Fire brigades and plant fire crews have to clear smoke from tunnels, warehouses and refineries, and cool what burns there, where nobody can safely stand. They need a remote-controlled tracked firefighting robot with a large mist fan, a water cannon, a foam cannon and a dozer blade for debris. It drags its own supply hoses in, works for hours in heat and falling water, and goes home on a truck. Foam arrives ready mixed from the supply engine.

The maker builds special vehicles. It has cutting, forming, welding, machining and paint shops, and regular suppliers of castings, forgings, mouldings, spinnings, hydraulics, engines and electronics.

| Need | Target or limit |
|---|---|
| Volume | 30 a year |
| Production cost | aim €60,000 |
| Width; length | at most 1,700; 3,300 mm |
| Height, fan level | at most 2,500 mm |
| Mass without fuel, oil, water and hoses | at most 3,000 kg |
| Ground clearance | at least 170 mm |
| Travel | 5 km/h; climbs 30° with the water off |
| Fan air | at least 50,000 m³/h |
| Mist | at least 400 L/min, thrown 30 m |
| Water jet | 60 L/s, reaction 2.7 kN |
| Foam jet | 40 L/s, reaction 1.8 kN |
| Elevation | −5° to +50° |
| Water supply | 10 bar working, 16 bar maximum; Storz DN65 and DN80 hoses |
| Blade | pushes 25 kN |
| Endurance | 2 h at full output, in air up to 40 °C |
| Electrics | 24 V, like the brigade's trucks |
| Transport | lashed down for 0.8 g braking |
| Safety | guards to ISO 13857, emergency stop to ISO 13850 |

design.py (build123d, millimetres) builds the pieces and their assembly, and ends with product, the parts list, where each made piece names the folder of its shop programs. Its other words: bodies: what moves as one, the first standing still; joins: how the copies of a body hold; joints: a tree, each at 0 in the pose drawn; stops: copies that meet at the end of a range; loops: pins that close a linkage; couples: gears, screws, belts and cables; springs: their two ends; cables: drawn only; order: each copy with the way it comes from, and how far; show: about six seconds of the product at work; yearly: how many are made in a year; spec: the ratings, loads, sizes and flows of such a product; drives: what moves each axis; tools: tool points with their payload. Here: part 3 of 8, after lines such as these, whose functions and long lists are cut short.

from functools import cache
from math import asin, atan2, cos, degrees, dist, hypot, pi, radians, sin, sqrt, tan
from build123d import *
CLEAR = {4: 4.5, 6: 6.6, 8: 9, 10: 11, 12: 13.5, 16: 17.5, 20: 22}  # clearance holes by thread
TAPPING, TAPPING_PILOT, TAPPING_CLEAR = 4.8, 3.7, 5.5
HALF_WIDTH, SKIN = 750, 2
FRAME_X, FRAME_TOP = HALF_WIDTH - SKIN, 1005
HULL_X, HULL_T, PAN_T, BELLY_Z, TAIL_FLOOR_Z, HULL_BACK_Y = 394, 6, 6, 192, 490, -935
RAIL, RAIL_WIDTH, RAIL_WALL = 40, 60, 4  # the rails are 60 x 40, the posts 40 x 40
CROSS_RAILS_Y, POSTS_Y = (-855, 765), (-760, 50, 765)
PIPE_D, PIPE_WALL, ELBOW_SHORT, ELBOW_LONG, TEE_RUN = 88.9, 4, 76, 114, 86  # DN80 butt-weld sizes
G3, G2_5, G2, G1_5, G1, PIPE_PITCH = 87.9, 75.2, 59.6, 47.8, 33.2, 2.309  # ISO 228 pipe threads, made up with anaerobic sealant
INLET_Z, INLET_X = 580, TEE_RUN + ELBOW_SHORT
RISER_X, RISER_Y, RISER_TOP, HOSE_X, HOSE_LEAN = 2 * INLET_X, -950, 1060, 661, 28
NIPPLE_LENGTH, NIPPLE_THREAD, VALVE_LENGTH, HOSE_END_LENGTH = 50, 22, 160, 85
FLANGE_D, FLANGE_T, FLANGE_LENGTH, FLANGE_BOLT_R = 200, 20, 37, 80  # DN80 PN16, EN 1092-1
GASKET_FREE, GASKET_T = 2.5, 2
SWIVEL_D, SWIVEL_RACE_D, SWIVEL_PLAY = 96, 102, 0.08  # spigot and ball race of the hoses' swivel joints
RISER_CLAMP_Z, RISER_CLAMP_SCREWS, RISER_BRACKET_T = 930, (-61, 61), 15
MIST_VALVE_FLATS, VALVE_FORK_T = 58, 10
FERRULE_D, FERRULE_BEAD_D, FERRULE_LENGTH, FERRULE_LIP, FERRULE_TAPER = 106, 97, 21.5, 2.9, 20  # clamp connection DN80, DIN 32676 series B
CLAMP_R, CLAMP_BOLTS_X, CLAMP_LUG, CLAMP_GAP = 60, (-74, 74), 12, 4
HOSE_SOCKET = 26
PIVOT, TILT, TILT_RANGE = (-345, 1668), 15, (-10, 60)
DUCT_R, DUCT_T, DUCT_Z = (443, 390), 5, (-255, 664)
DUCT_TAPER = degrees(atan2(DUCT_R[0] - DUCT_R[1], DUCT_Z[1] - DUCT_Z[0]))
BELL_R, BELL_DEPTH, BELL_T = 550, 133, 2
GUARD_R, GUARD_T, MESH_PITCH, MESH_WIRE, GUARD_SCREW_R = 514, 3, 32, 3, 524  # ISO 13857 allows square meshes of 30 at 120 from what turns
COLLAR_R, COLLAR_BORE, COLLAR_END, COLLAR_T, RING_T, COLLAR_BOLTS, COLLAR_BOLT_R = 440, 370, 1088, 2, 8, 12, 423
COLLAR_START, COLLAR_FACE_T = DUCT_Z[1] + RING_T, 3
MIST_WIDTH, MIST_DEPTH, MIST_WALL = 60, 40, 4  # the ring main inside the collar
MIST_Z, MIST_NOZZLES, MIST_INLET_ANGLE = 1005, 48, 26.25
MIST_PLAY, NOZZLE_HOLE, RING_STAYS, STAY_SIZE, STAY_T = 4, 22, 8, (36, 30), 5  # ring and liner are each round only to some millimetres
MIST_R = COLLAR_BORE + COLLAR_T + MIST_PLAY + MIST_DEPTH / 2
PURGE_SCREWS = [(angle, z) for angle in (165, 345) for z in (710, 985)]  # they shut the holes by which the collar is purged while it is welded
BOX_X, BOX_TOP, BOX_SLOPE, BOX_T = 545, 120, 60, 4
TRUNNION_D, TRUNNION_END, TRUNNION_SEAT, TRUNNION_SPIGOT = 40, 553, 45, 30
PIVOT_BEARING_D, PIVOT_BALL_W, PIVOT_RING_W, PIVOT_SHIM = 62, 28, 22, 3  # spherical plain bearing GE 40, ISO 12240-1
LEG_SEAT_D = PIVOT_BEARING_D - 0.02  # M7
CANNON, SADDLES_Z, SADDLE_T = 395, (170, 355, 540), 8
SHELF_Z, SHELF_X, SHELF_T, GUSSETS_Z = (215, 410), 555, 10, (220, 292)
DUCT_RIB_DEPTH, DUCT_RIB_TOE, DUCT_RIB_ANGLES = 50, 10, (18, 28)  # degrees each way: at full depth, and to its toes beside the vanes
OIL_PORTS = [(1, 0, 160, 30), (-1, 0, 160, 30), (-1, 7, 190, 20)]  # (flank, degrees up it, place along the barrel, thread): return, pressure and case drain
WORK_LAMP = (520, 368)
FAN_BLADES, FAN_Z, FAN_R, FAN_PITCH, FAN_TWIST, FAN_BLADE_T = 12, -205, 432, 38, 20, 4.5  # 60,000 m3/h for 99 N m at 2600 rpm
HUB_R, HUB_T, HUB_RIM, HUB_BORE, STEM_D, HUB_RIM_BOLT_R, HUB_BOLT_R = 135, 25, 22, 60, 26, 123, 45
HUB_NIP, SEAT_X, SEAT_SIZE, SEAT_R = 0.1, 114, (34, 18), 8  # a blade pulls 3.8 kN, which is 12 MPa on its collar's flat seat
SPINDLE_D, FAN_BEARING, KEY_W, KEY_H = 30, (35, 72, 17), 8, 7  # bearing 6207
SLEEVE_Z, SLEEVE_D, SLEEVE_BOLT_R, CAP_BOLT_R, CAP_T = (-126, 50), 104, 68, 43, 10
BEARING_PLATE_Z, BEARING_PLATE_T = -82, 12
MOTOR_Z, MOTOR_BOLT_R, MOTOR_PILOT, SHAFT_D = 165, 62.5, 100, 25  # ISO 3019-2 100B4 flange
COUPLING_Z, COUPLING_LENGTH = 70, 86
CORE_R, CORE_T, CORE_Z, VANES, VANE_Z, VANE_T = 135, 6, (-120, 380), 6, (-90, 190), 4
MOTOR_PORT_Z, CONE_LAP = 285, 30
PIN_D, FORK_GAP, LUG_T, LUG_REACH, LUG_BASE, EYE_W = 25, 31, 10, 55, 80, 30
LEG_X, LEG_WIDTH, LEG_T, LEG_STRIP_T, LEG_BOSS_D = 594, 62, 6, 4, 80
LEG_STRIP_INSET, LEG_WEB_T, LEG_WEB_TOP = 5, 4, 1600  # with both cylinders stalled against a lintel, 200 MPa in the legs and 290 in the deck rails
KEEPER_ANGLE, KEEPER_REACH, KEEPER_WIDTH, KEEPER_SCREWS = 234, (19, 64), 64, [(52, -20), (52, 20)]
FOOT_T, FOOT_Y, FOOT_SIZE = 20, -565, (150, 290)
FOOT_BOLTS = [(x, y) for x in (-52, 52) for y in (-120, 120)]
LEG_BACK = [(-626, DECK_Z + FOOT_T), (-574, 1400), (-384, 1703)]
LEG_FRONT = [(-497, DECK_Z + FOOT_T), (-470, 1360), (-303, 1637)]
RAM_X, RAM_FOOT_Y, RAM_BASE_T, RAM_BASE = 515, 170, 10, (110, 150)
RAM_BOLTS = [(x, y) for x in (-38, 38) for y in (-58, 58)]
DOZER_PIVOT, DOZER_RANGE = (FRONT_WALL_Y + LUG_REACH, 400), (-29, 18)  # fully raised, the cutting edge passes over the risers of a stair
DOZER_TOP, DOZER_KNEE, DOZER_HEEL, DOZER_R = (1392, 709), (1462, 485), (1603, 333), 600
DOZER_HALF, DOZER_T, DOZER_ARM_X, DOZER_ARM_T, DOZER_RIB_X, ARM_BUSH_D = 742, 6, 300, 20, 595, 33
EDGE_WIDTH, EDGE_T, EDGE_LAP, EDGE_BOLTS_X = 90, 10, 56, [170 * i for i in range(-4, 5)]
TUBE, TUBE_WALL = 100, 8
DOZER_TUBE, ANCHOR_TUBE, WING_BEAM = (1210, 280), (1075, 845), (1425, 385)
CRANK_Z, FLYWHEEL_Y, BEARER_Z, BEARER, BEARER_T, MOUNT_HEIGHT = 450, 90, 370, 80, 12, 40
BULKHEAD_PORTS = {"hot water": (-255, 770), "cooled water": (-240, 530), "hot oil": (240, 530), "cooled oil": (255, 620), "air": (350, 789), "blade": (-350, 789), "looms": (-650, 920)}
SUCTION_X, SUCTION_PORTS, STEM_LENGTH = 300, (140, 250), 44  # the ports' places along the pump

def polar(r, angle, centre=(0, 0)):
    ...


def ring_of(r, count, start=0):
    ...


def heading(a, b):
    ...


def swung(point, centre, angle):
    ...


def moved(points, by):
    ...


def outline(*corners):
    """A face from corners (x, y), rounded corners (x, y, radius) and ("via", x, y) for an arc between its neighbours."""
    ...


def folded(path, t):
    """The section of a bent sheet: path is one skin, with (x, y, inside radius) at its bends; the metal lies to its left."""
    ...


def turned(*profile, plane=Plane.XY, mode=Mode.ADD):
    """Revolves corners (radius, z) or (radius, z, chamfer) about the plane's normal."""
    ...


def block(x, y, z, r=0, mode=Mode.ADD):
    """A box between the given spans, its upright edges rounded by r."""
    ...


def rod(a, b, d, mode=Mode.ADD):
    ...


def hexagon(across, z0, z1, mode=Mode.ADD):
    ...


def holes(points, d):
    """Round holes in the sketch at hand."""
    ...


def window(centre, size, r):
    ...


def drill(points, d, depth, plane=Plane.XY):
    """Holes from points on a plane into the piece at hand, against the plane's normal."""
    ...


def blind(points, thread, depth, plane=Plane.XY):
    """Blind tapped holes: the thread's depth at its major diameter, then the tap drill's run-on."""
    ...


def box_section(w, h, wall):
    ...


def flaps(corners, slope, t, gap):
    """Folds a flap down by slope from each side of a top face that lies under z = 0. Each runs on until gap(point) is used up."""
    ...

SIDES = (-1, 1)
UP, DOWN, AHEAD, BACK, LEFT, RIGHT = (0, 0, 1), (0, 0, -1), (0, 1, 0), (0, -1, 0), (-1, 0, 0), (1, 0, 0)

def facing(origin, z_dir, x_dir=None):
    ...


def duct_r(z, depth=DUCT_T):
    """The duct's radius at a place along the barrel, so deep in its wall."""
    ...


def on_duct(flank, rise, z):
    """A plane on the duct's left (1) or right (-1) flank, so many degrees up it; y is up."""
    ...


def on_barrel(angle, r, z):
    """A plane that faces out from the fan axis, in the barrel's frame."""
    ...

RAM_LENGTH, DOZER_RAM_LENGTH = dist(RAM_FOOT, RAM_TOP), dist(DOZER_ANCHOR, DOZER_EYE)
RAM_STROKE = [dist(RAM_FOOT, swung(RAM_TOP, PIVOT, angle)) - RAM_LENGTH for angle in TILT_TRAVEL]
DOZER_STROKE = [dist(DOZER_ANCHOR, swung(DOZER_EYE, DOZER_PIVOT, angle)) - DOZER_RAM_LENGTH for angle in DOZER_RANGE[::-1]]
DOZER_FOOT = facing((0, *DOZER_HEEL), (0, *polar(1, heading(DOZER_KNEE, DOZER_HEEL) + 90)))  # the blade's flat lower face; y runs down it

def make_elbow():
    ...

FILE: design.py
def valve_body(thread, length, bore, outlet):
    """Ball valve along z with its geared actuator toward +x."""
    r, half = bore * 0.75, length / 2
    with BuildPart() as part:
        turned((0, -half), (thread / 2 + 8, -half, 2), (thread / 2 + 8, -half + 26), (r + 8, -half + 36), (r + 8, half - 36), (outlet / 2 + 8, half - 26), (outlet / 2 + 8, half, 2), (0, half))
        rod((0, 0, 0), (r + 25, 0, 0), 40)
        block((r + 20, r + 95), (-42, 42), (-42, 50), 10)
        Sphere(r + 0.05, rotation=(0, 90, 0), mode=Mode.SUBTRACT)
        rod((0, 0, 0), (r + 50, 0, 0), 18.1, Mode.SUBTRACT)
        rod((0, 0, -half), (0, 0, half), bore, Mode.SUBTRACT)
        rod((0, 0, -half), (0, 0, 22 - half), thread, Mode.SUBTRACT)
        rod((0, 0, half), (0, 0, half - 22), outlet, Mode.SUBTRACT)
    return part.part


def valve_ball(bore):
    with BuildPart() as part:
        Sphere(bore * 0.75, rotation=(0, 90, 0))
        rod((0, 0, 0), (bore * 0.75 + 49, 0, 0), 18)
        rod((0, 0, -bore), (0, 0, bore), bore, Mode.SUBTRACT)
    return part.part


def make_cannon_valve():
    return valve_body(G3, VALVE_LENGTH, 72, G3)


def make_cannon_valve_ball():
    return valve_ball(72)


MIST_VALVE_LENGTH = 130


def make_mist_valve():
    half = MIST_VALVE_LENGTH / 2
    with BuildPart() as part:
        add(valve_body(G2_5, MIST_VALVE_LENGTH, 40, G1_5))
        for side in SIDES:
            block((-20, 20), sorted((side * MIST_VALVE_FLATS / 2, side * 40)), (half - 24, half), mode=Mode.SUBTRACT)
    return part.part


def make_mist_valve_ball():
    return valve_ball(40)


def make_mist_stem():
    return hose_stem(G1_5, 55, 36, 30, STEM_LENGTH)


UNION_LENGTH = HOSE_X - RISER_X - 2 * ELBOW_SHORT


def swivel_spigot(start, end, play=0):
    """The spigot from its tip to its root, or with play the bore for it. The row of balls that holds it in is drawn as a ring"""
    r, race, middle = (SWIVEL_D + play) / 2, (SWIVEL_RACE_D + play) / 2, end - 12
    return [(r, start - play), (r, middle - 4 - play), (race, middle - 4 - play), (race, middle + 4 + play), (r, middle + 4 + play), (r, end)]


def make_riser_union():
    """The fixed half of the swivel joint at the foot of a cannon's hose."""
    bore, half = PIPE_D / 2 - PIPE_WALL, UNION_LENGTH / 2
    with BuildPart() as part:
        turned((bore, -half), (PIPE_D / 2, -half), (PIPE_D / 2, 14 - half), (56, 22 - half), (56, 8), (53, 8), (53, 13), (60, 13, 2), (60, 52, 3), *swivel_spigot(-40, 52, SWIVEL_PLAY)[::-1], (bore, -40 - SWIVEL_PLAY))
        rod((53, 0, 32), (72, 0, 32), 36)  # the balls' plug
    return part.part


def make_union_sleeve():
    """The turning half; its seal isn't drawn"""
    bore, half = PIPE_D / 2 - PIPE_WALL, UNION_LENGTH / 2
    with BuildPart() as part:
        turned((bore, -40), *swivel_spigot(-40, 52)[:-1], (SWIVEL_D / 2, 53), (52, 53), (52, half - 16), (PIPE_D / 2, half - 8), (PIPE_D / 2, half), (bore, half))
    return part.part


RISER_CLAMP_H = CROSS_RAILS_Y[0] - RAIL_WIDTH / 2 - RISER_Y


def make_riser_clamp():
    """One half."""
    with BuildPart() as part:
        block((-76, 76), (1, RISER_CLAMP_H), (-25, 25))
        rod((0, 0, -25), (0, 0, 25), PIPE_D, Mode.SUBTRACT)
        drill([(x, 0) for x in RISER_CLAMP_SCREWS], CLEAR[12], RISER_CLAMP_H, facing((0, RISER_CLAMP_H, 0), AHEAD))
    return part.part


def make_riser_bracket():
    """Hangs from the rear rail and takes the hose's pull off the inlet couplings."""
    top = FRAME_TOP - RAIL - RISER_CLAMP_Z
    with BuildPart() as part:
        with BuildSketch():
            add(outline((-85, -25, 10), (85, -25, 10), (85, top), (-85, top)))
            holes([(x, 0) for x in RISER_CLAMP_SCREWS], 12)
        extrude(amount=RISER_BRACKET_T)
    return part.part


def make_valve_fork():
    """Stands on the tail's floor."""
    foot, slot, seat = TAIL_FLOOR_Z + PAN_T - INLET_Z, MIST_VALVE_FLATS / 2 + 0.25, -G1_5 / 2 - 8
    with BuildPart() as part:
        extrude(outline((-70, foot), (70, foot), (50, 20, 5), (slot, 20), (slot, seat, 5), (-slot, seat, 5), (-slot, 20), (-50, 20, 5)), VALVE_FORK_T)
    return part.part


def ferrule_lip(face, way):
    """The grooved face and the tapered lip of a clamp connection, back to the pipe."""
    r = FERRULE_BEAD_D / 2
    return [(r - 2, face), ("via", r, face + way * 1.6), (r + 2, face), (FERRULE_D / 2, face), (FERRULE_D / 2, face + way * FERRULE_LIP), (PIPE_D / 2, face + way * (FERRULE_LIP + (FERRULE_D - PIPE_D) / 2 * tan(radians(FERRULE_TAPER))))]


def make_hose_ferrule():
    bore = PIPE_D / 2 - PIPE_WALL
    with BuildPart() as part:
        turned((bore, 0), (bore, FERRULE_LENGTH), *ferrule_lip(FERRULE_LENGTH, -1), (PIPE_D / 2, 0))
    return part.part


def make_ferrule_seal():
    """Drawn at its free thickness; its beads centre it in the grooves of both ferrules."""
    bore, r, rim = PIPE_D / 2 - PIPE_WALL, FERRULE_BEAD_D / 2, FERRULE_D / 2 - 1
    with BuildPart() as part:
        turned((bore, 0), (r - 1.9, 0), ("via", r, -1.35), (r + 1.9, 0), (rim, 0), (rim, GASKET_FREE), (r + 1.9, GASKET_FREE), ("via", r, GASKET_FREE + 1.35), (r - 1.9, GASKET_FREE), (bore, GASKET_FREE))
    return part.part


def make_hose_clamp():
    """One half, round the seal's middle; its tapers draw the two lips together."""
    inner = PIPE_D / 2 + 2
    lip = GASKET_T / 2 + FERRULE_LIP
    root, mouth = (lip + (FERRULE_D / 2 - r) * tan(radians(FERRULE_TAPER)) for r in (FERRULE_D / 2 + 1.5, inner))
    with BuildPart() as part:
        turned((0, -11), (CLAMP_R, -11, 2), (CLAMP_R, 11, 2), (0, 11))
        block((CLAMP_BOLTS_X[0] - 12, CLAMP_BOLTS_X[1] + 12), (0, CLAMP_GAP / 2 + CLAMP_LUG), (-9, 9), 2)
        turned((0, -11), (inner, -11), (inner, -mouth), (FERRULE_D / 2 + 1.5, -root), (FERRULE_D / 2 + 1.5, root), (inner, mouth), (inner, 11), (0, 11), mode=Mode.SUBTRACT)
        split(bisect_by=Plane.XZ.offset(-CLAMP_GAP / 2), keep=Keep.BOTTOM)
        drill([(x, 0) for x in CLAMP_BOLTS_X], CLEAR[8], CLAMP_LUG, Plane.XZ.offset(-CLAMP_GAP / 2))
    return part.part


def crimp_sleeve(bore):
    return [(55, 38, 1), (55, HOSE_END_LENGTH, 1), (bore, HOSE_END_LENGTH)]


def make_lower_hose_end():
    """z = 0 is the end of the elbow under it."""
    bore, face = PIPE_D / 2 - PIPE_WALL, FERRULE_LENGTH + GASKET_T
    with BuildPart() as part:
        turned((bore, face), *ferrule_lip(face, 1), (PIPE_D / 2, 38), *crimp_sleeve(bore))
    return part.part

def make_upper_hose_end():
    """It is screwed in first, while the hose's foot is still free to turn."""
    bore, tip = 38, HOSE_SOCKET - NIPPLE_THREAD
    with BuildPart() as part:
        hexagon(100, HOSE_SOCKET, 38)
        turned((bore, tip), (G3 / 2, tip, 2), (G3 / 2, 38), *crimp_sleeve(bore))
        rod((0, 0, tip), (0, 0, 38), 2 * bore, Mode.SUBTRACT)
    return part.part


FLANGE_HOLES = ring_of(FLANGE_BOLT_R, 8, 22.5)


def make_flange():
    bore = PIPE_D / 2 - PIPE_WALL
    with BuildPart() as part:
        turned((bore, 0), (FLANGE_D / 2, 0, 1), (FLANGE_D / 2, FLANGE_T, 1), (53, FLANGE_T), (PIPE_D / 2, FLANGE_LENGTH), (bore, FLANGE_LENGTH))
        drill(FLANGE_HOLES, 18, FLANGE_T, Plane.XY.offset(FLANGE_T))
    return part.part


def make_hose_flange():
    """The fixed half of the swivel elbow at the head of a cannon's hose."""
    bore = PIPE_D / 2 - PIPE_WALL
    with BuildPart() as part:
        turned((bore, 0), (FLANGE_D / 2, 0, 1), (FLANGE_D / 2, FLANGE_T, 1), (58, FLANGE_T), (58, FLANGE_LENGTH - 1, 2), *swivel_spigot(4, FLANGE_LENGTH - 1, SWIVEL_PLAY)[::-1], (bore, 4 - SWIVEL_PLAY))
        drill(FLANGE_HOLES, 18, FLANGE_T, Plane.XY.offset(FLANGE_T))
    return part.part


ELBOW_END = facing((ELBOW_SHORT, 0, FLANGE_LENGTH + ELBOW_SHORT), RIGHT)


def make_hose_elbow():
    """The turning half; z = 0 is the flange's face."""
    bore = PIPE_D / 2 - PIPE_WALL
    with BuildPart() as part:
        turned((bore, 4), *swivel_spigot(4, FLANGE_LENGTH - 1)[:-1], (SWIVEL_D / 2, FLANGE_LENGTH), (bore, FLANGE_LENGTH))
        add(Pos(Z=FLANGE_LENGTH) * make_elbow())
        turned((bore, 0), (52, 0, 2), (52, HOSE_SOCKET, 1), (G3 / 2, HOSE_SOCKET), (G3 / 2, HOSE_SOCKET - NIPPLE_THREAD), (bore, HOSE_SOCKET - NIPPLE_THREAD), plane=ELBOW_END)
    return part.part


def make_flange_gasket():
    with BuildPart() as part:
        with BuildSketch():
            Circle(FLANGE_D / 2)
            holes([(0, 0)], PIPE_D)
            holes(FLANGE_HOLES, 18)
        extrude(amount=GASKET_FREE / 2, both=True)
    return part.part


def make_foam_branch():
    """The supply engine's proportioner sends premix to the two left inlets. The pick-up is shut, and serves only with a drum beside the robot."""
    ribs = [p for z in (150, 185, 220) for p in ((66, z), (73, z + 3), (73, z + 17), (66, z + 20))]
    with BuildPart() as part:
        turned((G3 / 2, 0), (54, 0, 2), (54, 45), (58, 50), (58, 95), (66, 135), *ribs, (66, 262), (69, 265), (69, 562, 3), (63, 562), (63, 260), (24, 150), (36, NIPPLE_THREAD), (G3 / 2, NIPPLE_THREAD))
        rod((0, 60, 200), (0, 120, 200), 16)  # the pick-up and its cock, with the handle across
        rod((0, 98, 200), (0, 126, 200), 26)
        block((-5, 5), (126, 134), (150, 208), 2)
    return part.part


def make_jet_nozzle():
    ribs = [p for z in (190, 222, 254) for p in ((62, z), (70, z + 4), (70, z + 20), (62, z + 24))]
    with BuildPart() as part:
        turned((G3 / 2, 0), (56, 0, 2), (56, 40), (52, 44), (52, 130), (62, 160), *ribs, (64, 300, 3), (52, 300), (26, 220), (36, NIPPLE_THREAD), (G3 / 2, NIPPLE_THREAD))
        rod((-45, 0, 150), (-92, 0, 150), 44)  # pattern motor
        rod((-86, 24, 150), (-86, -115, 150), 36)
    return part.part


# ---------------------------------------------------------------- barrel
def shell(bore, t, length, seam):
    """A rolled shell from z = 0, in the piece at hand, with its seam at that angle."""
    turned((bore, 0), (bore + t, 0), (bore + t, length), (bore, length), plane=Plane.XY.rotated((0, 0, seam)))


DUCT_WALL = [(DUCT_R[0], DUCT_Z[0]), polar(DUCT_T, DUCT_TAPER, (DUCT_R[0], DUCT_Z[0])), (duct_r(DUCT_Z[1]), DUCT_Z[1]), polar(-DUCT_T, DUCT_TAPER, (duct_r(DUCT_Z[1]), DUCT_Z[1]))]
DUCT_HOLES = [(*port, thread + 0.5) for *port, thread in OIL_PORTS] + [(flank, 0, 0, TRUNNION_SPIGOT + 0.2) for flank in SIDES]


def make_duct():
    with BuildPart() as part:
        turned(*DUCT_WALL)
        for *place, d in DUCT_HOLES:
            drill([(0, 0)], d, DUCT_T + 3, on_duct(*place))
    return part.part


# The skin that lies on the spinning mandrel, as (radius, depth, bend radius), from the duct back to the rolled lip
BELL = [(DUCT_R[0], BELL_T), (457, BELL_T, 4), (466, 60, 120), (503, BELL_DEPTH, 22), (BELL_R, BELL_DEPTH, 14), (BELL_R, BELL_DEPTH - 42)]
GUARD_SCREWS = ring_of(GUARD_SCREW_R, 4, 45)


def make_bell_mouth():
    with BuildPart() as part:
        revolve(Plane.XZ * folded(BELL[::-1], BELL_T), Axis.Z)
        drill(GUARD_SCREWS, TAPPING_PILOT, BELL_T, Plane.XY.offset(BELL_DEPTH))
    return part.part


def make_guard():
    field, half = GUARD_R - 10, (MESH_PITCH - MESH_WIRE) / 2
    reach = range(-int(field / MESH_PITCH) - 1, int(field / MESH_PITCH) + 2)
    meshes = []
    for x, y in ((MESH_PITCH * (i + 0.5), MESH_PITCH * (j + 0.5)) for i in reach for j in reach):
        square = [(x - half, y - half), (x + half, y - half), (x + half, y + half), (x - half, y + half)]
        corners = []
        for a, b in zip(square, square[1:] + square[:1]):  # meshes at the rim are cut short by a chord
            if hypot(*a) < field:
                corners.append(a)
            if (hypot(*a) < field) != (hypot(*b) < field):
                corners.append((a[0], sqrt(field ** 2 - a[0] ** 2) * y / abs(y)) if a[0] == b[0] else (sqrt(field ** 2 - a[1] ** 2) * x / abs(x), a[1]))
        if corners and (mesh := outline(*corners)).area > 200:
            meshes.append(mesh.outer_wire())
    with BuildPart() as part:
        with BuildSketch() as blank:
            Circle(GUARD_R)
            with PolarLocations(GUARD_SCREW_R - 6, 4):
                SlotOverall(30, 20)
            holes(ring_of(GUARD_SCREW_R, 4), TAPPING_CLEAR)
        extrude(Face(blank.face().outer_wire(), blank.face().inner_wires() + meshes), GUARD_T)
    return part.part


COLLAR_HOLES = ring_of(COLLAR_BOLT_R, COLLAR_BOLTS)


def make_duct_flange():
    with BuildPart() as part:
        with BuildSketch():
            Circle(COLLAR_R)
            holes([(0, 0)], 2 * DUCT_R[1])
            holes(COLLAR_HOLES, CLEAR[8])
        extrude(amount=RING_T)
    return part.part


def make_collar_flange():
    with BuildPart() as part:
        with BuildSketch():
            Circle(COLLAR_R)
            holes([(0, 0)], 2 * COLLAR_BORE)
            holes(COLLAR_HOLES, 8)
        extrude(amount=RING_T)
    return part.part


def make_collar_face():
    with BuildPart() as part:
        with BuildSketch():
            Circle(COLLAR_R)
            holes([(0, 0)], 2 * COLLAR_BORE)
        extrude(amount=COLLAR_FACE_T)
    return part.part


SHELL_Z = (COLLAR_START + RING_T, COLLAR_END - COLLAR_FACE_T)
NOZZLE_ANGLES = [360 * i / MIST_NOZZLES for i in range(MIST_NOZZLES)]
MIST_DRAIN_ANGLE, MIST_SPIGOT = 270 + 180 / MIST_NOZZLES, 38
SEAM = 270 - 5 * 180 / MIST_NOZZLES  # low down, between two nozzles


def make_collar_shell():
    with BuildPart() as part:
        shell(COLLAR_R - COLLAR_T, COLLAR_T, SHELL_Z[1] - SHELL_Z[0], SEAM)
        drill([(0, 0)], 36, 5, on_barrel(MIST_INLET_ANGLE, COLLAR_R, MIST_Z - SHELL_Z[0]))
        drill([(0, 0)], 20, 5, on_barrel(MIST_DRAIN_ANGLE, COLLAR_R, MIST_Z - SHELL_Z[0]))  # reaches the frost plug
        drill([(0, 0)], 10, 5, on_barrel(270, COLLAR_R, 15))  # drain
        for angle, z in PURGE_SCREWS:
            drill([(0, 0)], TAPPING_PILOT, 5, on_barrel(angle, COLLAR_R, z - SHELL_Z[0]))
    return part.part


def make_collar_liner():
    with BuildPart() as part:
        shell(COLLAR_BORE, COLLAR_T, SHELL_Z[1] - SHELL_Z[0], SEAM)
        add([Solid.make_cylinder(NOZZLE_HOLE / 2, 6, on_barrel(angle, COLLAR_BORE - 2, MIST_Z - SHELL_Z[0])) for angle in NOZZLE_ANGLES], mode=Mode.SUBTRACT)
    return part.part


MIST_ARC = 359.9  # the hoop is welded shut across this root gap


def make_mist_ring():
    """The nozzles seat on it; their threads are cut after welding, through the liner's holes."""
    with BuildPart() as part:
        with BuildSketch(Plane((*polar(MIST_R, SEAM), 0), x_dir=UP, z_dir=(*polar(1, SEAM + 90), 0))):
            box_section(MIST_WIDTH, MIST_DEPTH, MIST_WALL)
        revolve(axis=Axis.Z, revolution_arc=MIST_ARC)
        add([Solid.make_cylinder(5, 12, on_barrel(angle, MIST_R - MIST_DEPTH / 2 - 2, 0)) for angle in NOZZLE_ANGLES], mode=Mode.SUBTRACT)
        drill([(0, 0)], MIST_SPIGOT + 0.5, MIST_DEPTH / 2, on_barrel(MIST_INLET_ANGLE, MIST_R + MIST_DEPTH / 2, 0))
        drill([(0, 0)], 10, MIST_DEPTH / 2, on_barrel(MIST_DRAIN_ANGLE, MIST_R + MIST_DEPTH / 2, 0))
    return part.part


def make_ring_stay():
    """Stands on the liner against the ring's flat back, so it takes up whatever gap there is between them."""
    (height, length), foot, face = STAY_SIZE, COLLAR_BORE + COLLAR_T, MIST_Z - MIST_WIDTH / 2
    with BuildPart() as part:
        extrude(outline((foot, face - length), (foot + 10, face - length), (foot + height, face - 10), (foot + height, face), (foot, face)), STAY_T / 2, both=True)
    return part.part


def make_mist_nozzle():
    """Thread M10 x 1 toward -z, orifice toward +z."""
    with BuildPart() as part:
        hexagon(14, 0, 10)
        turned((0, -8), (5, -8), (5, 10), (4, 24), (0, 24))
        rod((0, 0, -8), (0, 0, 24), 3, Mode.SUBTRACT)
    return part.part


def make_frost_plug():
    with BuildPart() as part:
        turned((0, -8), (5, -8), (5, 0), (7, 0), (7, 4, 0.5), (0, 4))
        hexagon(5, -1, 4, Mode.SUBTRACT)
    return part.part


BOSS_LENGTH = COLLAR_R - COLLAR_T - 1.5 - MIST_R - MIST_DEPTH / 2


def make_mist_boss():
    with BuildPart() as part:
        turned((G1 / 2, -MIST_WALL), (MIST_SPIGOT / 2, -MIST_WALL), (MIST_SPIGOT / 2, 0), (22, 0), (22, BOSS_LENGTH, 1), (G1 / 2, BOSS_LENGTH))
    return part.part


def make_mist_elbow():
    """Screws into the boss toward -z; the hose leaves toward -x."""
    with BuildPart() as part:
        hexagon(41, 6, 22)
        rod((0, 0, -15), (0, 0, 6), G1)
        rod((0, 0, 22), (0, 0, 62), 38)
        rod((0, 0, 62), (-60, 0, 62), 37)
        add(Solid.make_sphere(19.5, Plane((0, 0, 62))))
        rod((0, 0, -15), (0, 0, 70), 26, Mode.SUBTRACT)
        rod((0, 0, 62), (-60, 0, 62), 28, Mode.SUBTRACT)
    return part.part


def make_trunnion_box():
    """Its top face is z = 0; y runs along the barrel."""
    corners = [(u * BOX_TOP / 2, v * BOX_TOP / 2) for u, v in ((-1, -1), (1, -1), (1, 1), (-1, 1))]
    with BuildPart() as part:
        with BuildSketch():
            add(outline(*corners))
            holes([(0, 0)], 70.2)
        extrude(amount=-BOX_T)
        flaps(corners, BOX_SLOPE, BOX_T, lambda p: hypot(p.X, p.Z + BOX_X) - duct_r(p.Y) - 0.1)
    return part.part


def make_trunnion():
    """Its seat is bored after it is welded into its box; the seams on the duct lie 70 and more from it."""
    length = round(TRUNNION_END - duct_r(-35) - 0.05, 1)
    with BuildPart() as part:
        turned((0, -length - 8), (TRUNNION_SPIGOT / 2, -length - 8, 1), (TRUNNION_SPIGOT / 2, -length), (35, -length, 0.5), (35, 0, 1), (TRUNNION_D / 2, 0, 1), (TRUNNION_D / 2, -TRUNNION_SEAT), (0, -TRUNNION_SEAT))
        blind([(0, 0)], 16, 30, Plane.XY.offset(-TRUNNION_SEAT))
    return part.part


PIVOT_X = TRUNNION_END + PIVOT_SHIM + PIVOT_BALL_W / 2  # the middle of the bearing
LEG_FACE = LEG_X + LEG_WIDTH / 2
LEG_BOSS_LENGTH = LEG_FACE - PIVOT_X + PIVOT_RING_W / 2
PIVOT_PIN_HEAD = LEG_FACE + LEG_T + 1


def make_pivot_pin():
    """Its outer end is z = 0. It ends short of its seat, so the bolt clamps ball and shims between its shoulder and the trunnion."""
    length, shoulder, r = PIVOT_PIN_HEAD - TRUNNION_END + TRUNNION_SEAT - 4, PIVOT_PIN_HEAD - PIVOT_X - PIVOT_BALL_W / 2, TRUNNION_D / 2 - 0.01
    with BuildPart() as part:
        turned((CLEAR[16] / 2, -length), (r, -length, 1), (r, -shoulder), (23.5, -shoulder, 1), (23.5, -10, 0.5), (16, -10), (16, 0, 1), (CLEAR[16] / 2, 0))
    return part.part


def pivot_race(d, width, sphere):
    """One ring of the bearing, which lets the welded legs and trunnions stand 2 degrees out of line."""
    edge = sqrt(sphere ** 2 - width ** 2) / 2
    with BuildPart() as part:
        turned((d / 2, -width / 2, 0.5), (edge, -width / 2), ("via", sphere / 2, 0), (edge, width / 2), (d / 2, width / 2, 0.5))
    return part.part


def make_pivot_ball():
    return pivot_race(TRUNNION_D, PIVOT_BALL_W, 53)


def make_pivot_ring():
    return pivot_race(PIVOT_BEARING_D, PIVOT_RING_W, 53.06)


def make_pivot_shim():
    """A pack, made up to the gap that welding leaves between trunnion and bearing."""
    return bearing_ring(TRUNNION_D + 0.1, 50, PIVOT_SHIM)


def make_keeper_plate():
    """Laps the pin's step, so that the pin can't walk out. The pivot is the origin."""
    with BuildPart() as part:
        block(KEEPER_REACH, (-KEEPER_WIDTH / 2, KEEPER_WIDTH / 2), (0, LEG_T), 4)
        drill(KEEPER_SCREWS, CLEAR[6], LEG_T, Plane.XY.offset(LEG_T))
    return part.part


def saddle(z):
    """Drawn with the cannon straight above the fan axis; it stands beside the web."""
    tube, r, foot, web = (0, CANNON * sqrt(2)), PIPE_D / 2, duct_r(z), BOX_T / 2
    with BuildPart() as part:
        extrude(outline((web, sqrt(foot ** 2 - web ** 2)), ("via", *polar(foot, 84)), polar(foot, 77), polar(r + 6, -18, tube), polar(r, -18, tube), ("via", *polar(r, -55, tube)),
                        (web, tube[1] - sqrt(r ** 2 - web ** 2))), SADDLE_T)
    return part.part


def make_rear_saddle():
    return saddle(SADDLES_Z[0])


def make_middle_saddle():
    return saddle(SADDLES_Z[1])


def make_front_saddle():
    return saddle(SADDLES_Z[2])


def make_cannon_web():
    back, front, top = SADDLES_Z[0] - 10, SADDLES_Z[-1] + SADDLE_T + 10, CANNON * sqrt(2) - PIPE_D / 2
    with BuildPart() as part:
        extrude(outline((duct_r(back - 60), back - 60), (top, back), (top, front), (duct_r(front), front)), BOX_T / 2, both=True)
    return part.part


def make_cylinder_shelf():
    with BuildPart() as part:
        with BuildSketch():
            add(outline((duct_r(SHELF_Z[0] - 8), SHELF_Z[0] - 8), (SHELF_X, SHELF_Z[0] - 8, 8), (SHELF_X, SHELF_Z[1] - 15, 20), (SHELF_X - 70, SHELF_Z[1] - 15, 20), (duct_r(SHELF_Z[1] - 70), SHELF_Z[1] - 70)))
            holes([WORK_LAMP], 10)
        extrude(amount=SHELF_T / 2, both=True)
    return part.part


def shelf_gusset(z):
    foot = duct_r(z)
    with BuildPart() as part:
        extrude(outline((foot, 0), (SHELF_X - 10, 0), (SHELF_X - 10, 12), polar(foot + 10, 13), polar(foot, 13), ("via", *polar(foot, 7))), SADDLE_T)
    return part.part


def make_rear_shelf_gusset():
    return shelf_gusset(GUSSETS_Z[0])


def make_front_shelf_gusset():
    return shelf_gusset(GUSSETS_Z[1])


def duct_rib(z):
    """Backs a shelf gusset inside the duct, and carries the tilt cylinder's moment round the thin wall to the vanes."""
    wall, (full, end) = duct_r(z + SADDLE_T, 0), DUCT_RIB_ANGLES
    toe, edge = wall - DUCT_RIB_TOE, wall - DUCT_RIB_DEPTH
    with BuildPart() as part:
        extrude(outline(polar(wall, -end), ("via", wall, 0), polar(wall, end), polar(toe, end), polar(edge, full), ("via", edge, 0), polar(edge, -full), polar(toe, -end)), SADDLE_T)
    return part.part


def make_rear_duct_rib():
    return duct_rib(GUSSETS_Z[0])


def make_front_duct_rib():
    return duct_rib(GUSSETS_Z[1])


def make_work_lamp():
    """Oval lamp on a stud; it shines along y."""
    with BuildPart() as part:
        sections = [Plane.XZ.offset(-y) * Pos(0, 62) * Face(Wire([Edge.make_ellipse(50 * size, 32 * size)])) for y, size in ((-42, 0.4), (-28, 0.78), (0, 0.98), (30, 1))]
        loft(sections)
        rod((0, 0, 0), (0, 0, 40), 20)
        rod((0, 0, 0), (0, 0, -SHELF_T), 10)
    return part.part


OIL_ELBOW, OIL_STUD = (92, 45), 32


def bulkhead_elbow(thread, across):
    """ISO 8434-1: its thread passes the duct toward -z, the hose leaves toward +y. Its bore isn't drawn"""
    out, up = OIL_ELBOW
    with BuildPart() as part:
        hexagon(across, 0, 10)
        rod((0, 0, -OIL_STUD), (0, 0, out + 0.6 * thread), thread)
        rod((0, 0, out), (0, up, out), thread - 1)
        rod((0, 20, out), (0, up, out), thread + 6)
    return part.part


def make_oil_elbow():
    return bulkhead_elbow(30, 41)


def make_drain_elbow():
    return bulkhead_elbow(20, 27)


def make_oil_elbow_nut():
    with BuildPart() as part:
        hexagon(41, 0, 9)
        rod((0, 0, 0), (0, 0, 9), 30, Mode.SUBTRACT)
    return part.part


# ---------------------------------------------------------------- fan
PORT_SLOT = (-62, 40)


def make_core_tube():
    with BuildPart() as part:
        shell(CORE_R - CORE_T, CORE_T, CORE_Z[1] - CORE_Z[0], SEAM)
        for angle in (0, 180):
            z = MOTOR_PORT_Z - CORE_Z[0]  # a slot for the motor's hoses, its edges square to the skin
            slot = Solid.revolve(Plane.XZ.rotated((0, 0, angle - 7.5)) * outline((CORE_R - 8, z + PORT_SLOT[0]), (CORE_R + 2, z + PORT_SLOT[0]), (CORE_R + 2, z + PORT_SLOT[1]), (CORE_R - 8, z + PORT_SLOT[1])), 15, Axis.Z)
            add(slot.fillet(15, slot.edges().filter_by(GeomType.LINE).filter_by(Axis.Z, reverse=True)), mode=Mode.SUBTRACT)
        for angle in CONE_SCREWS:
            drill([(0, 0)], 6, CORE_T + 2, on_barrel(angle, CORE_R, CORE_Z[1] - CONE_LAP / 2 - CORE_Z[0]))
    return part.part


CONE_SCREWS = (60, 120, 240, 300)
CONE = [(0, 0), (52, 0, 40), (CORE_R, 150, 120), (CORE_R, 230)]  # the mandrel, from the tip


def make_tail_cone():
    with BuildPart() as part:
        revolve(Plane.XZ * folded([(CORE_R + 0.2, CONE[-1][1]), (CORE_R + 0.2, *CONE[2][1:]), CONE[1], (5, 0)], SKIN), Axis.Z)
        for angle in CONE_SCREWS:
            drill([(0, 0)], CLEAR[6], 4, on_barrel(angle, CORE_R + SKIN + 0.2, CONE[-1][1] - CONE_LAP / 2))
    return part.part


def make_guide_vane():
    with BuildPart() as part:
        extrude(outline((CORE_R, VANE_Z[0]), *[(duct_r(z + 40, -0.1), z + 40) for z in VANE_Z], (CORE_R, VANE_Z[1])), VANE_T / 2, both=True)
    return part.part


SLEEVE_HOLES, CAP_HOLES, MOTOR_HOLES = ring_of(SLEEVE_BOLT_R, 6), ring_of(CAP_BOLT_R, 4, 45), ring_of(MOTOR_BOLT_R, 4, 45)


def make_bearing_plate():
    with BuildPart() as part:
        with BuildSketch():
            Circle(CORE_R - CORE_T - 0.2)
            holes([(0, 0)], SLEEVE_D + 0.3)
            holes(SLEEVE_HOLES, 10)
            holes(ring_of(105, 6, 30), 30)
        extrude(amount=BEARING_PLATE_T)
    return part.part


def make_bearing_sleeve():
    (back, front), r, width = SLEEVE_Z, FAN_BEARING[1] / 2, FAN_BEARING[2]
    with BuildPart() as part:
        turned((r, back, 1), (SLEEVE_D / 2, back, 1), (SLEEVE_D / 2, BEARING_PLATE_Z - 14), (82, BEARING_PLATE_Z - 14, 1), (82, BEARING_PLATE_Z, 1), (SLEEVE_D / 2, BEARING_PLATE_Z), (SLEEVE_D / 2, front, 1),
               (r, front, 1), (r, front - width - 3), (r - 4, front - width - 3), (r - 4, back + width + 3), (r, back + width + 3))
        drill(SLEEVE_HOLES, CLEAR[10], 14, Plane.XY.offset(BEARING_PLATE_Z))
        blind(CAP_HOLES, 6, 12, Plane.XY.offset(front))
        blind(CAP_HOLES, 6, 12, facing((0, 0, back), DOWN))
    return part.part


def make_bearing_cap():
    """Its spigot, toward +z, clamps the rear bearing's outer ring."""
    r = FAN_BEARING[1] / 2
    with BuildPart() as part:
        turned((18, -CAP_T), (SLEEVE_D / 2, -CAP_T, 1), (SLEEVE_D / 2, 0), (r - 0.05, 0), (r - 0.05, 3, 0.5), (r - 4, 3), (r - 4, 0), (18, 0))
        drill(CAP_HOLES, CLEAR[6], CAP_T)
    return part.part


def make_coupling_housing():
    """Closes the front bearing, which floats, and carries the motor."""
    r, length = FAN_BEARING[1] / 2, MOTOR_Z - SLEEVE_Z[1]
    with BuildPart() as part:
        turned((r - 4, -2.5), (r - 0.05, -2.5, 0.5), (r - 0.05, 0), (56, 0, 1), (56, length - 18), (76, length - 18), (76, length, 1), (MOTOR_PILOT / 2, length, 1), (MOTOR_PILOT / 2, CAP_T), (18, CAP_T), (18, 0), (r - 4, 0))
        drill(CAP_HOLES, CLEAR[6], CAP_T, Plane.XY.offset(CAP_T))
        drill(MOTOR_HOLES, 10, 18, Plane.XY.offset(length))
        for z in (11, COUPLING_LENGTH - 17):  # for the key that tightens the coupling
            drill([(0, 0)], 14, 12, on_barrel(90, 56, COUPLING_Z + z - SLEEVE_Z[1]))
    return part.part


BOSS_Z = (FAN_Z - HUB_T, FAN_Z + HUB_T + 35)
KEYS = [((BOSS_Z[0] + BOSS_Z[1]) / 2, 50, SPINDLE_D), (COUPLING_Z + 19, 28, SHAFT_D)]  # (middle, length, shaft), DIN 6885 A 8 x 7


SPINDLE_SEAT_D = FAN_BEARING[0] + 0.008  # k5


def make_spindle():
    (back, front), r, width = SLEEVE_Z, SPINDLE_SEAT_D / 2, FAN_BEARING[2]
    nose, end = BOSS_Z[0] + 2, COUPLING_Z + 38
    with BuildPart() as part:
        turned((0, nose - 34), (10, nose - 34, 1.5), (10, nose - 6), (8.2, nose - 4.2), (8.2, nose), (SPINDLE_D / 2 - 0.01, nose, 1), (SPINDLE_D / 2 - 0.01, BOSS_Z[1]), (r, BOSS_Z[1], 0.5), (r, back + width + 3), (21, back + width + 3),
               (21, front - width - 3), (r, front - width - 3), (r, COUPLING_Z, 0.5), (SHAFT_D / 2, COUPLING_Z), (SHAFT_D / 2, end, 1), (0, end))
        for z, length, d in KEYS:
            with BuildSketch(Plane.YZ.offset(d / 2 - 4)):
                with Locations((0, z)):
                    SlotOverall(length, KEY_W, rotation=90)
            extrude(amount=KEY_H, mode=Mode.SUBTRACT)
    return part.part


def key(length):
    with BuildPart() as part:
        with BuildSketch(Plane.YZ):
            SlotOverall(length, KEY_W, rotation=90)
        extrude(amount=KEY_H)
    return part.part


def make_fan_key():
    return key(KEYS[0][1])


def make_coupling_key():
    return key(KEYS[1][1])


HUB_POCKET, HUB_WINDOWS, HUB_WINDOW_D = HUB_T - 6, ring_of(84, 6), 44
HUB_HOLES, RIM_HOLES = ring_of(HUB_BOLT_R, 6, 30), ring_of(HUB_RIM_BOLT_R, FAN_BLADES)


def make_fan_boss():
    back, front = BOSS_Z
    flange = FAN_Z + HUB_T
    with BuildPart() as part:
        turned((SPINDLE_D / 2, back, 0.5), (HUB_BORE / 2 - 0.03, back, 1), (HUB_BORE / 2 - 0.03, flange), (57, flange, 1), (57, flange + 14, 1), (27, flange + 14), (27, front, 1), (SPINDLE_D / 2, front, 0.5))
        block((0, SPINDLE_D / 2 + 3.3), (-KEY_W / 2, KEY_W / 2), BOSS_Z, mode=Mode.SUBTRACT)
        drill(HUB_HOLES, 8, 14, Plane.XY.offset(flange + 14))
    return part.part


def make_hub_half():
    """The halves part at z = 0. Their rims stand just short of it, so the screw through each stem, which sets its pitch, also nips it."""
    inner, (width, depth) = HUB_R - HUB_RIM, SEAT_SIZE
    with BuildPart() as part:
        turned((HUB_BORE / 2, HUB_POCKET), (inner, HUB_POCKET), (inner, HUB_NIP), (HUB_R, HUB_NIP), (HUB_R, HUB_T, 2), (HUB_BORE / 2, HUB_T, 0.5))
        with BuildSketch():
            with PolarLocations(SEAT_X - SEAT_R, FAN_BLADES):
                SlotCenterToCenter(width, 2 * SEAT_R, rotation=90)
        extrude(amount=depth, mode=Mode.SUBTRACT)
        for angle in BLADE_ANGLES:
            rod((*polar(inner - 5, angle), 0), (*polar(HUB_R + 1, angle), 0), STEM_D, Mode.SUBTRACT)
        drill(HUB_HOLES + RIM_HOLES, CLEAR[8], HUB_T, Plane.XY.offset(HUB_T))
        drill(HUB_WINDOWS, HUB_WINDOW_D, HUB_T, Plane.XY.offset(HUB_T))
    return part.part


def make_hub_spacer():
    with BuildPart() as part:
        turned((HUB_BORE / 2, -HUB_POCKET, 0.5), (57, -HUB_POCKET, 1), (57, HUB_POCKET, 1), (HUB_BORE / 2, HUB_POCKET, 0.5))
        drill(HUB_HOLES, CLEAR[8], 2 * HUB_POCKET, Plane.XY.offset(HUB_POCKET))
    return part.part


def make_hub_cap():
    """A dome over the spindle's nose; it grips the nut."""
    with BuildPart() as part:
        turned((0, 0), (26, 0), (26, 14), ("via", 18, 30), (0, 36))
        hexagon(ACROSS[20], 0, LOCK_NUT[20], Mode.SUBTRACT)
        rod((0, 0, 0), (0, 0, 31), 22, Mode.SUBTRACT)
    return part.part


BLADE_ANGLES = [360 * i / FAN_BLADES for i in range(FAN_BLADES)]
BLADE_ROOT, STEM_COLLAR_D, STEM_HOLE = HUB_R + 4, 33, 8.2


def twisted(x0, x1, half, section, below=0):
    """A solid on the fan blade's twisted face, from x0 to x1; section(low, high) gives its far side from that face's two ends."""
    ends = []
    for x in (x0, x1):
        lean = -tan(radians(FAN_TWIST)) * (x - BLADE_ROOT) / (FAN_R - BLADE_ROOT) * half
        ends.append((Plane.YZ.offset(x) * outline((-half, -lean - below), (half, lean - below), *section(-lean, lean))).outer_wire())
    return Solid.make_loft(ends, ruled=True)


def blade_plan():
    tip = sqrt(FAN_R ** 2 - 56 ** 2)
    return outline((BLADE_ROOT, -36), (BLADE_ROOT + 80, -64, 60), (tip, -56), ("via", FAN_R, 0), (tip, 56), (BLADE_ROOT + 80, 64, 60), (BLADE_ROOT, 36))


def blade_leaf(below=0):
    """The aerofoil: flat below, cambered above."""
    slab = twisted(BLADE_ROOT, FAN_R + 2, 68, lambda low, high: [(68, high + 1.4), ("via", 0, FAN_BLADE_T), (-68, low + 1.4)], below)
    return slab & Solid.extrude(Pos(Z=-40) * blade_plan(), (0, 0, 80))


STEM = [(STEM_COLLAR_D / 2, SEAT_X - 4.5), (STEM_COLLAR_D / 2, SEAT_X), (STEM_D / 2, SEAT_X), (STEM_D / 2, BLADE_ROOT + 10), (6.4, BLADE_ROOT + 62), (3.5, BLADE_ROOT + 66), (0, BLADE_ROOT + 66), (0, SEAT_X - 4.5)]
STEM_CORE = [(9.4, SEAT_X - 4.5), (9, BLADE_ROOT + 12), (3, BLADE_ROOT + 62.5), (0, BLADE_ROOT + 62.5), (0, SEAT_X - 4.5)]


def make_fan_blade():
    """Its span is x, from the fan's axis; the hollow stem ends in a collar that the hub holds."""
    with BuildPart() as part:
        add(blade_leaf())
        turned(*STEM, plane=Plane.YZ)
        turned(*STEM_CORE, plane=Plane.YZ, mode=Mode.SUBTRACT)
        rod(*[(HUB_RIM_BOLT_R, *polar(s * STEM_D, 90 - FAN_PITCH)) for s in SIDES], STEM_HOLE, Mode.SUBTRACT)
    return part.part


def make_jaw_coupling():
    with BuildPart() as part:
        turned((SHAFT_D / 2, 0), (28, 0, 1), (28, 22), (32.5, 22), (32.5, 64), (28, 64), (28, COUPLING_LENGTH, 1), (SHAFT_D / 2, COUPLING_LENGTH))
        block((0, SHAFT_D / 2 + 3.3), (-KEY_W / 2, KEY_W / 2), (0, COUPLING_LENGTH), mode=Mode.SUBTRACT)
    return part.part


def make_fan_motor():
    with BuildPart() as part:
        block((-59, 59), (-59, 59), (0, 16), 14)
        turned((0, -7), (MOTOR_PILOT / 2 - 0.02, -7, 1), (MOTOR_PILOT / 2 - 0.02, 16), (48, 16), (48, 160, 4), (0, 160))
        block((-54, 54), (-34, 34), (80, 170), 12)
        for side, z in ((1, 0), (-1, -16), (-1, 16)):
            rod((0, 0, MOTOR_PORT_Z - MOTOR_Z + z), (side * 70, 0, MOTOR_PORT_Z - MOTOR_Z + z), 27)
        rod((0, 0, -7), (0, 0, 30), SHAFT_D + 0.1, Mode.SUBTRACT)
        rod((0, 0, 29.9), (0, 0, 80.1), 62.2, Mode.SUBTRACT)
        drill(MOTOR_HOLES, CLEAR[10], 16, Plane.XY.offset(16))
    return part.part


def make_fan_motor_shaft():
    with BuildPart() as part:
        rod((0, 0, -50), (0, 0, 30), SHAFT_D)
        rod((0, 0, 30), (0, 0, 80), 62)  # cylinder block
        block((0, SHAFT_D / 2 + 3), (-KEY_W / 2, KEY_W / 2), (-46, -14))
    return part.part


# ---------------------------------------------------------------- legs and cylinders
def make_leg_cheek():
    with BuildPart() as part:
        with BuildSketch():
            add(outline(LEG_BACK[0], ("via", *LEG_BACK[1]), LEG_BACK[2], ("via", *polar(52, 52, PIVOT)), LEG_FRONT[2], ("via", *LEG_FRONT[1]), LEG_FRONT[0]))
            holes([PIVOT], LEG_BOSS_D + 0.4)
            holes([swung(p, PIVOT, KEEPER_ANGLE) for p in moved(KEEPER_SCREWS, PIVOT)], 6)
            SlotArc(Edge.make_three_point_arc((-561, 1110), (-521, 1378), (-422, 1562)), 26, mode=Mode.SUBTRACT)
        extrude(amount=LEG_T)
    return part.part


def leg_arc(edge, inward, depth, top=None):
    """An arc so deep inside a cheek's edge, from the foot up to that height, or to just short of the boss."""
    arc = Edge.make_three_point_arc(*edge)
    centre, r = (arc.arc_center.X, arc.arc_center.Y), arc.radius + inward * depth
    first, last = (180 - degrees(asin((z - centre[1]) / r)) if z else heading(centre, edge[2]) % 360 + 0.3 for z in (edge[0][1], top))
    return centre, r, first, last


def arc_corners(centre, r, first, last):
    return [polar(r, first, centre), ("via", *polar(r, (first + last) / 2, centre)), polar(r, last, centre)]


def leg_strip(edge, inward):
    """A rolled strip between the cheeks, set in from their edge; it stands on the foot."""
    skins = [leg_arc(edge, inward, LEG_STRIP_INSET + t) for t in (0, LEG_STRIP_T)]
    near, far = (arc_corners(centre, r, min(skin[2] for skin in skins), last) for centre, r, _, last in skins)
    with BuildPart() as part:
        extrude(outline(*near, *far[::-1]), LEG_WIDTH / 2 - LEG_T, both=True)
    return part.part


def make_leg_back():
    return leg_strip(LEG_BACK, -1)


def make_leg_front():
    return leg_strip(LEG_FRONT, 1)


def make_leg_web():
    """Floors the groove in a cheek, and is welded all round it, so that the leg is one closed box."""
    back, front = (arc_corners(*leg_arc(edge, inward, LEG_STRIP_INSET + LEG_STRIP_T + 0.3, LEG_WEB_TOP)) for edge, inward in ((LEG_BACK, -1), (LEG_FRONT, 1)))
    with BuildPart() as part:
        extrude(outline(*back, *front[::-1]), LEG_WEB_T)
    return part.part


def make_leg_boss():
    """Its seat is bored in the welded leg."""
    seat = LEG_SEAT_D / 2
    with BuildPart() as part:
        turned((seat, 0, 1), (LEG_BOSS_D / 2, 0, 1), (LEG_BOSS_D / 2, LEG_BOSS_LENGTH, 2), (27, LEG_BOSS_LENGTH, 1), (27, PIVOT_RING_W), (seat, PIVOT_RING_W))
    return part.part


def make_leg_foot():
    with BuildPart() as part:
        with BuildSketch():
            RectangleRounded(*FOOT_SIZE, 12)
            holes(FOOT_BOLTS, CLEAR[16])
            holes([(0, 0)], 20)  # drain
        extrude(amount=FOOT_T)
    return part.part


def make_cylinder_foot():
    with BuildPart() as part:
        with BuildSketch():
            RectangleRounded(*RAM_BASE, 10)
            holes(RAM_BOLTS, CLEAR[12])
        extrude(amount=RAM_BASE_T)
    return part.part


PISTON, GLAND = 22, 24


def cylinder_tube(bore, rod_d, end, stroke, ports):
    """A hydraulic cylinder along z from its eye, whose pin lies along x; its ports face +y."""
    with BuildPart() as part:
        rod((-EYE_W / 2, 0, 0), (EYE_W / 2, 0, 0), 50)
        block((-EYE_W / 2, EYE_W / 2), (-18, 18), (0, 34))
        turned((0, 33), (bore / 2 + 8, 33, 3), (bore / 2 + 8, end, 3), (0, end))
        for z in ports:
            rod((0, 0, z), (0, bore / 2 + PORT_RISE, z), 22)
        rod((0, bore / 2 + 24, ports[0]), (0, bore / 2 + 24, ports[1]), 12)
        rod((0, 0, end - GLAND), (0, 0, end - GLAND - PISTON - stroke[1] + stroke[0]), bore, Mode.SUBTRACT)
        rod((0, 0, end - GLAND), (0, 0, end), rod_d + 0.1, Mode.SUBTRACT)
        rod((-EYE_W, 0, 0), (EYE_W, 0, 0), PIN_D + 0.05, Mode.SUBTRACT)
    return part.part

def cylinder_rod(bore, rod_d, reach):
    """Hangs from its eye at the origin; reach is from there to the top of the piston."""
    with BuildPart() as part:
        rod((-EYE_W / 2, 0, 0), (EYE_W / 2, 0, 0), 50)
        turned((0, -15), (11, -15), (11, -26), (rod_d / 2, -30), (rod_d / 2, -reach), (bore / 2 - 0.05, -reach), (bore / 2 - 0.05, -reach - PISTON), (0, -reach - PISTON))
        rod((-EYE_W, 0, 0), (EYE_W, 0, 0), PIN_D + 0.05, Mode.SUBTRACT)
    return part.part


RAM_SIZE, DOZER_RAM_SIZE = (40, 25), (80, 40)  # bore and rod
RAM_END, DOZER_RAM_END, RAM_PORTS, DOZER_RAM_PORTS, PORT_RISE = 525, 270, (60, 150), (70, 230), 34


def make_tilt_cylinder():
    return cylinder_tube(*RAM_SIZE, RAM_END, RAM_STROKE, RAM_PORTS)


def make_tilt_rod():
    return cylinder_rod(*RAM_SIZE, RAM_LENGTH + RAM_STROKE[1] - RAM_END + GLAND)


def make_blade_cylinder():
    return cylinder_tube(*DOZER_RAM_SIZE, DOZER_RAM_END, DOZER_STROKE, DOZER_RAM_PORTS)


def make_blade_rod():
    return cylinder_rod(*DOZER_RAM_SIZE, DOZER_RAM_LENGTH + DOZER_STROKE[1] - DOZER_RAM_END + GLAND)


# ---------------------------------------------------------------- dozer blade
def dozer_back():
    """Points on the blade's back: top, the start, middle and end of its curve, heel."""
    upper, lower = heading(DOZER_TOP, DOZER_KNEE), heading(DOZER_KNEE, DOZER_HEEL)
    start = polar(DOZER_R * tan(radians((lower - upper) / 2)), upper + 180, DOZER_KNEE)
    centre = polar(DOZER_R, upper + 90, start)
    back = DOZER_R + DOZER_T
    return [polar(DOZER_T, upper - 90, DOZER_TOP), *[polar(back, way - 90, centre) for way in (upper, (upper + lower) / 2, lower)], polar(DOZER_T, lower - 90, DOZER_HEEL)]


def make_dozer_blade():
    with BuildPart() as part:
        extrude(Plane.YZ * folded([DOZER_HEEL, (*DOZER_KNEE, DOZER_R), DOZER_TOP], DOZER_T), DOZER_HALF, both=True)
        drill([(x, -EDGE_LAP / 2) for x in EDGE_BOLTS_X], CLEAR[10], DOZER_T + 1, DOZER_FOOT)
    return part.part


EDGE_BEVEL, EDGE_LAND = 35, 5


def make_cutting_edge():
    """Lies on the blade's face; y runs down to the bevel."""
    tip = EDGE_WIDTH - EDGE_LAP
    with BuildPart() as part:
        extrude(Plane.YZ * outline((-EDGE_LAP, 0), (tip, 0), (tip, EDGE_LAND), (tip - (EDGE_T - EDGE_LAND) / tan(radians(EDGE_BEVEL)), EDGE_T), (-EDGE_LAP, EDGE_T)), DOZER_HALF, both=True)
        drill([(x, -EDGE_LAP / 2) for x in EDGE_BOLTS_X], CLEAR[10], EDGE_T, Plane.XY.offset(EDGE_T))
    return part.part


def dozer_seat():
    """The edge by which arms and ribs meet the blade, from below its top down to above the bolts."""
    top, start, middle, end, heel = dozer_back()
    return [polar(25, heading(top, start), top), start, ("via", *middle), end, polar(5, heading(end, heel), end)]


TUBE_LAND = TUBE / 2 + 22
BEAM_HEEL = (WING_BEAM[0] + TUBE_LAND, WING_BEAM[1] - TUBE_LAND, 30)


def make_dozer_arm():
    seat, (y, z) = dozer_seat(), DOZER_TUBE
    with BuildPart() as part:
        with BuildSketch():
            add(outline(polar(48, 88, DOZER_PIVOT), ("via", *polar(48, 170, DOZER_PIVOT)), polar(48, 235, DOZER_PIVOT), (y - 70, z - TUBE_LAND, 30), (y + 75, z - TUBE_LAND, 60), BEAM_HEEL, *seat[::-1],
                        polar(8, 200, seat[0]), (1330, 450, 60)))
            holes([DOZER_PIVOT], 56.4)
            for tube in (DOZER_TUBE, WING_BEAM):
                window(tube, (TUBE + 0.3, TUBE + 0.3), 2 * TUBE_WALL)
        extrude(amount=DOZER_ARM_T / 2, both=True)
    return part.part


def make_dozer_rib():
    seat, (y, z) = dozer_seat(), WING_BEAM
    with BuildPart() as part:
        with BuildSketch():
            add(outline(*seat, BEAM_HEEL, (y - TUBE_LAND, z - TUBE_LAND, 30), (y - TUBE_LAND, z + TUBE_LAND, 80), polar(8, 200, seat[0])))
            window(WING_BEAM, (TUBE + 0.3, TUBE + 0.3), 2 * TUBE_WALL)
        extrude(amount=LUG_T / 2, both=True)
    return part.part


def make_wing_beam():
    """Carries a load on the blade's corner from the rib to the arms."""
    with BuildPart() as part:
        with BuildSketch():
            box_section(TUBE, TUBE, TUBE_WALL)
        extrude(amount=DOZER_RIB_X + 1.5 * LUG_T, both=True)
    return part.part


def make_dozer_tube():
    with BuildPart() as part:
        with BuildSketch():
            box_section(TUBE, TUBE, TUBE_WALL)
        extrude(amount=DOZER_ARM_X + DOZER_ARM_T, both=True)
    return part.part


def make_arm_bush():
    """0.08 tight in the arm; pressed in, its bore closes to 0.08 of play on the pin."""
    with BuildPart() as part:
        turned((PIN_D / 2 + 0.04, -EYE_W / 2, 0.5), (ARM_BUSH_D / 2 + 0.04, -EYE_W / 2, 1), (ARM_BUSH_D / 2 + 0.04, EYE_W / 2, 1), (PIN_D / 2 + 0.04, EYE_W / 2, 0.5))
    return part.part


def make_arm_boss():
    with BuildPart() as part:
        turned((ARM_BUSH_D / 2, -EYE_W / 2, 0.5), (28, -EYE_W / 2, 1), (28, EYE_W / 2, 1), (ARM_BUSH_D / 2, EYE_W / 2, 0.5))
    return part.part


# ---------------------------------------------------------------- power pack
ENGINE_FOOT_Z = BEARER_Z + MOUNT_HEIGHT
PUMP_BOLTS = [(-73, 0), (73, 0)]  # SAE B: pilot 101.6, two bolts 146 apart
AIR_INLET = (*polar(110, 30, (165, 590)), BULKHEAD_PORTS["air"][1])
WATER_INLET = (-195, 576, 506)
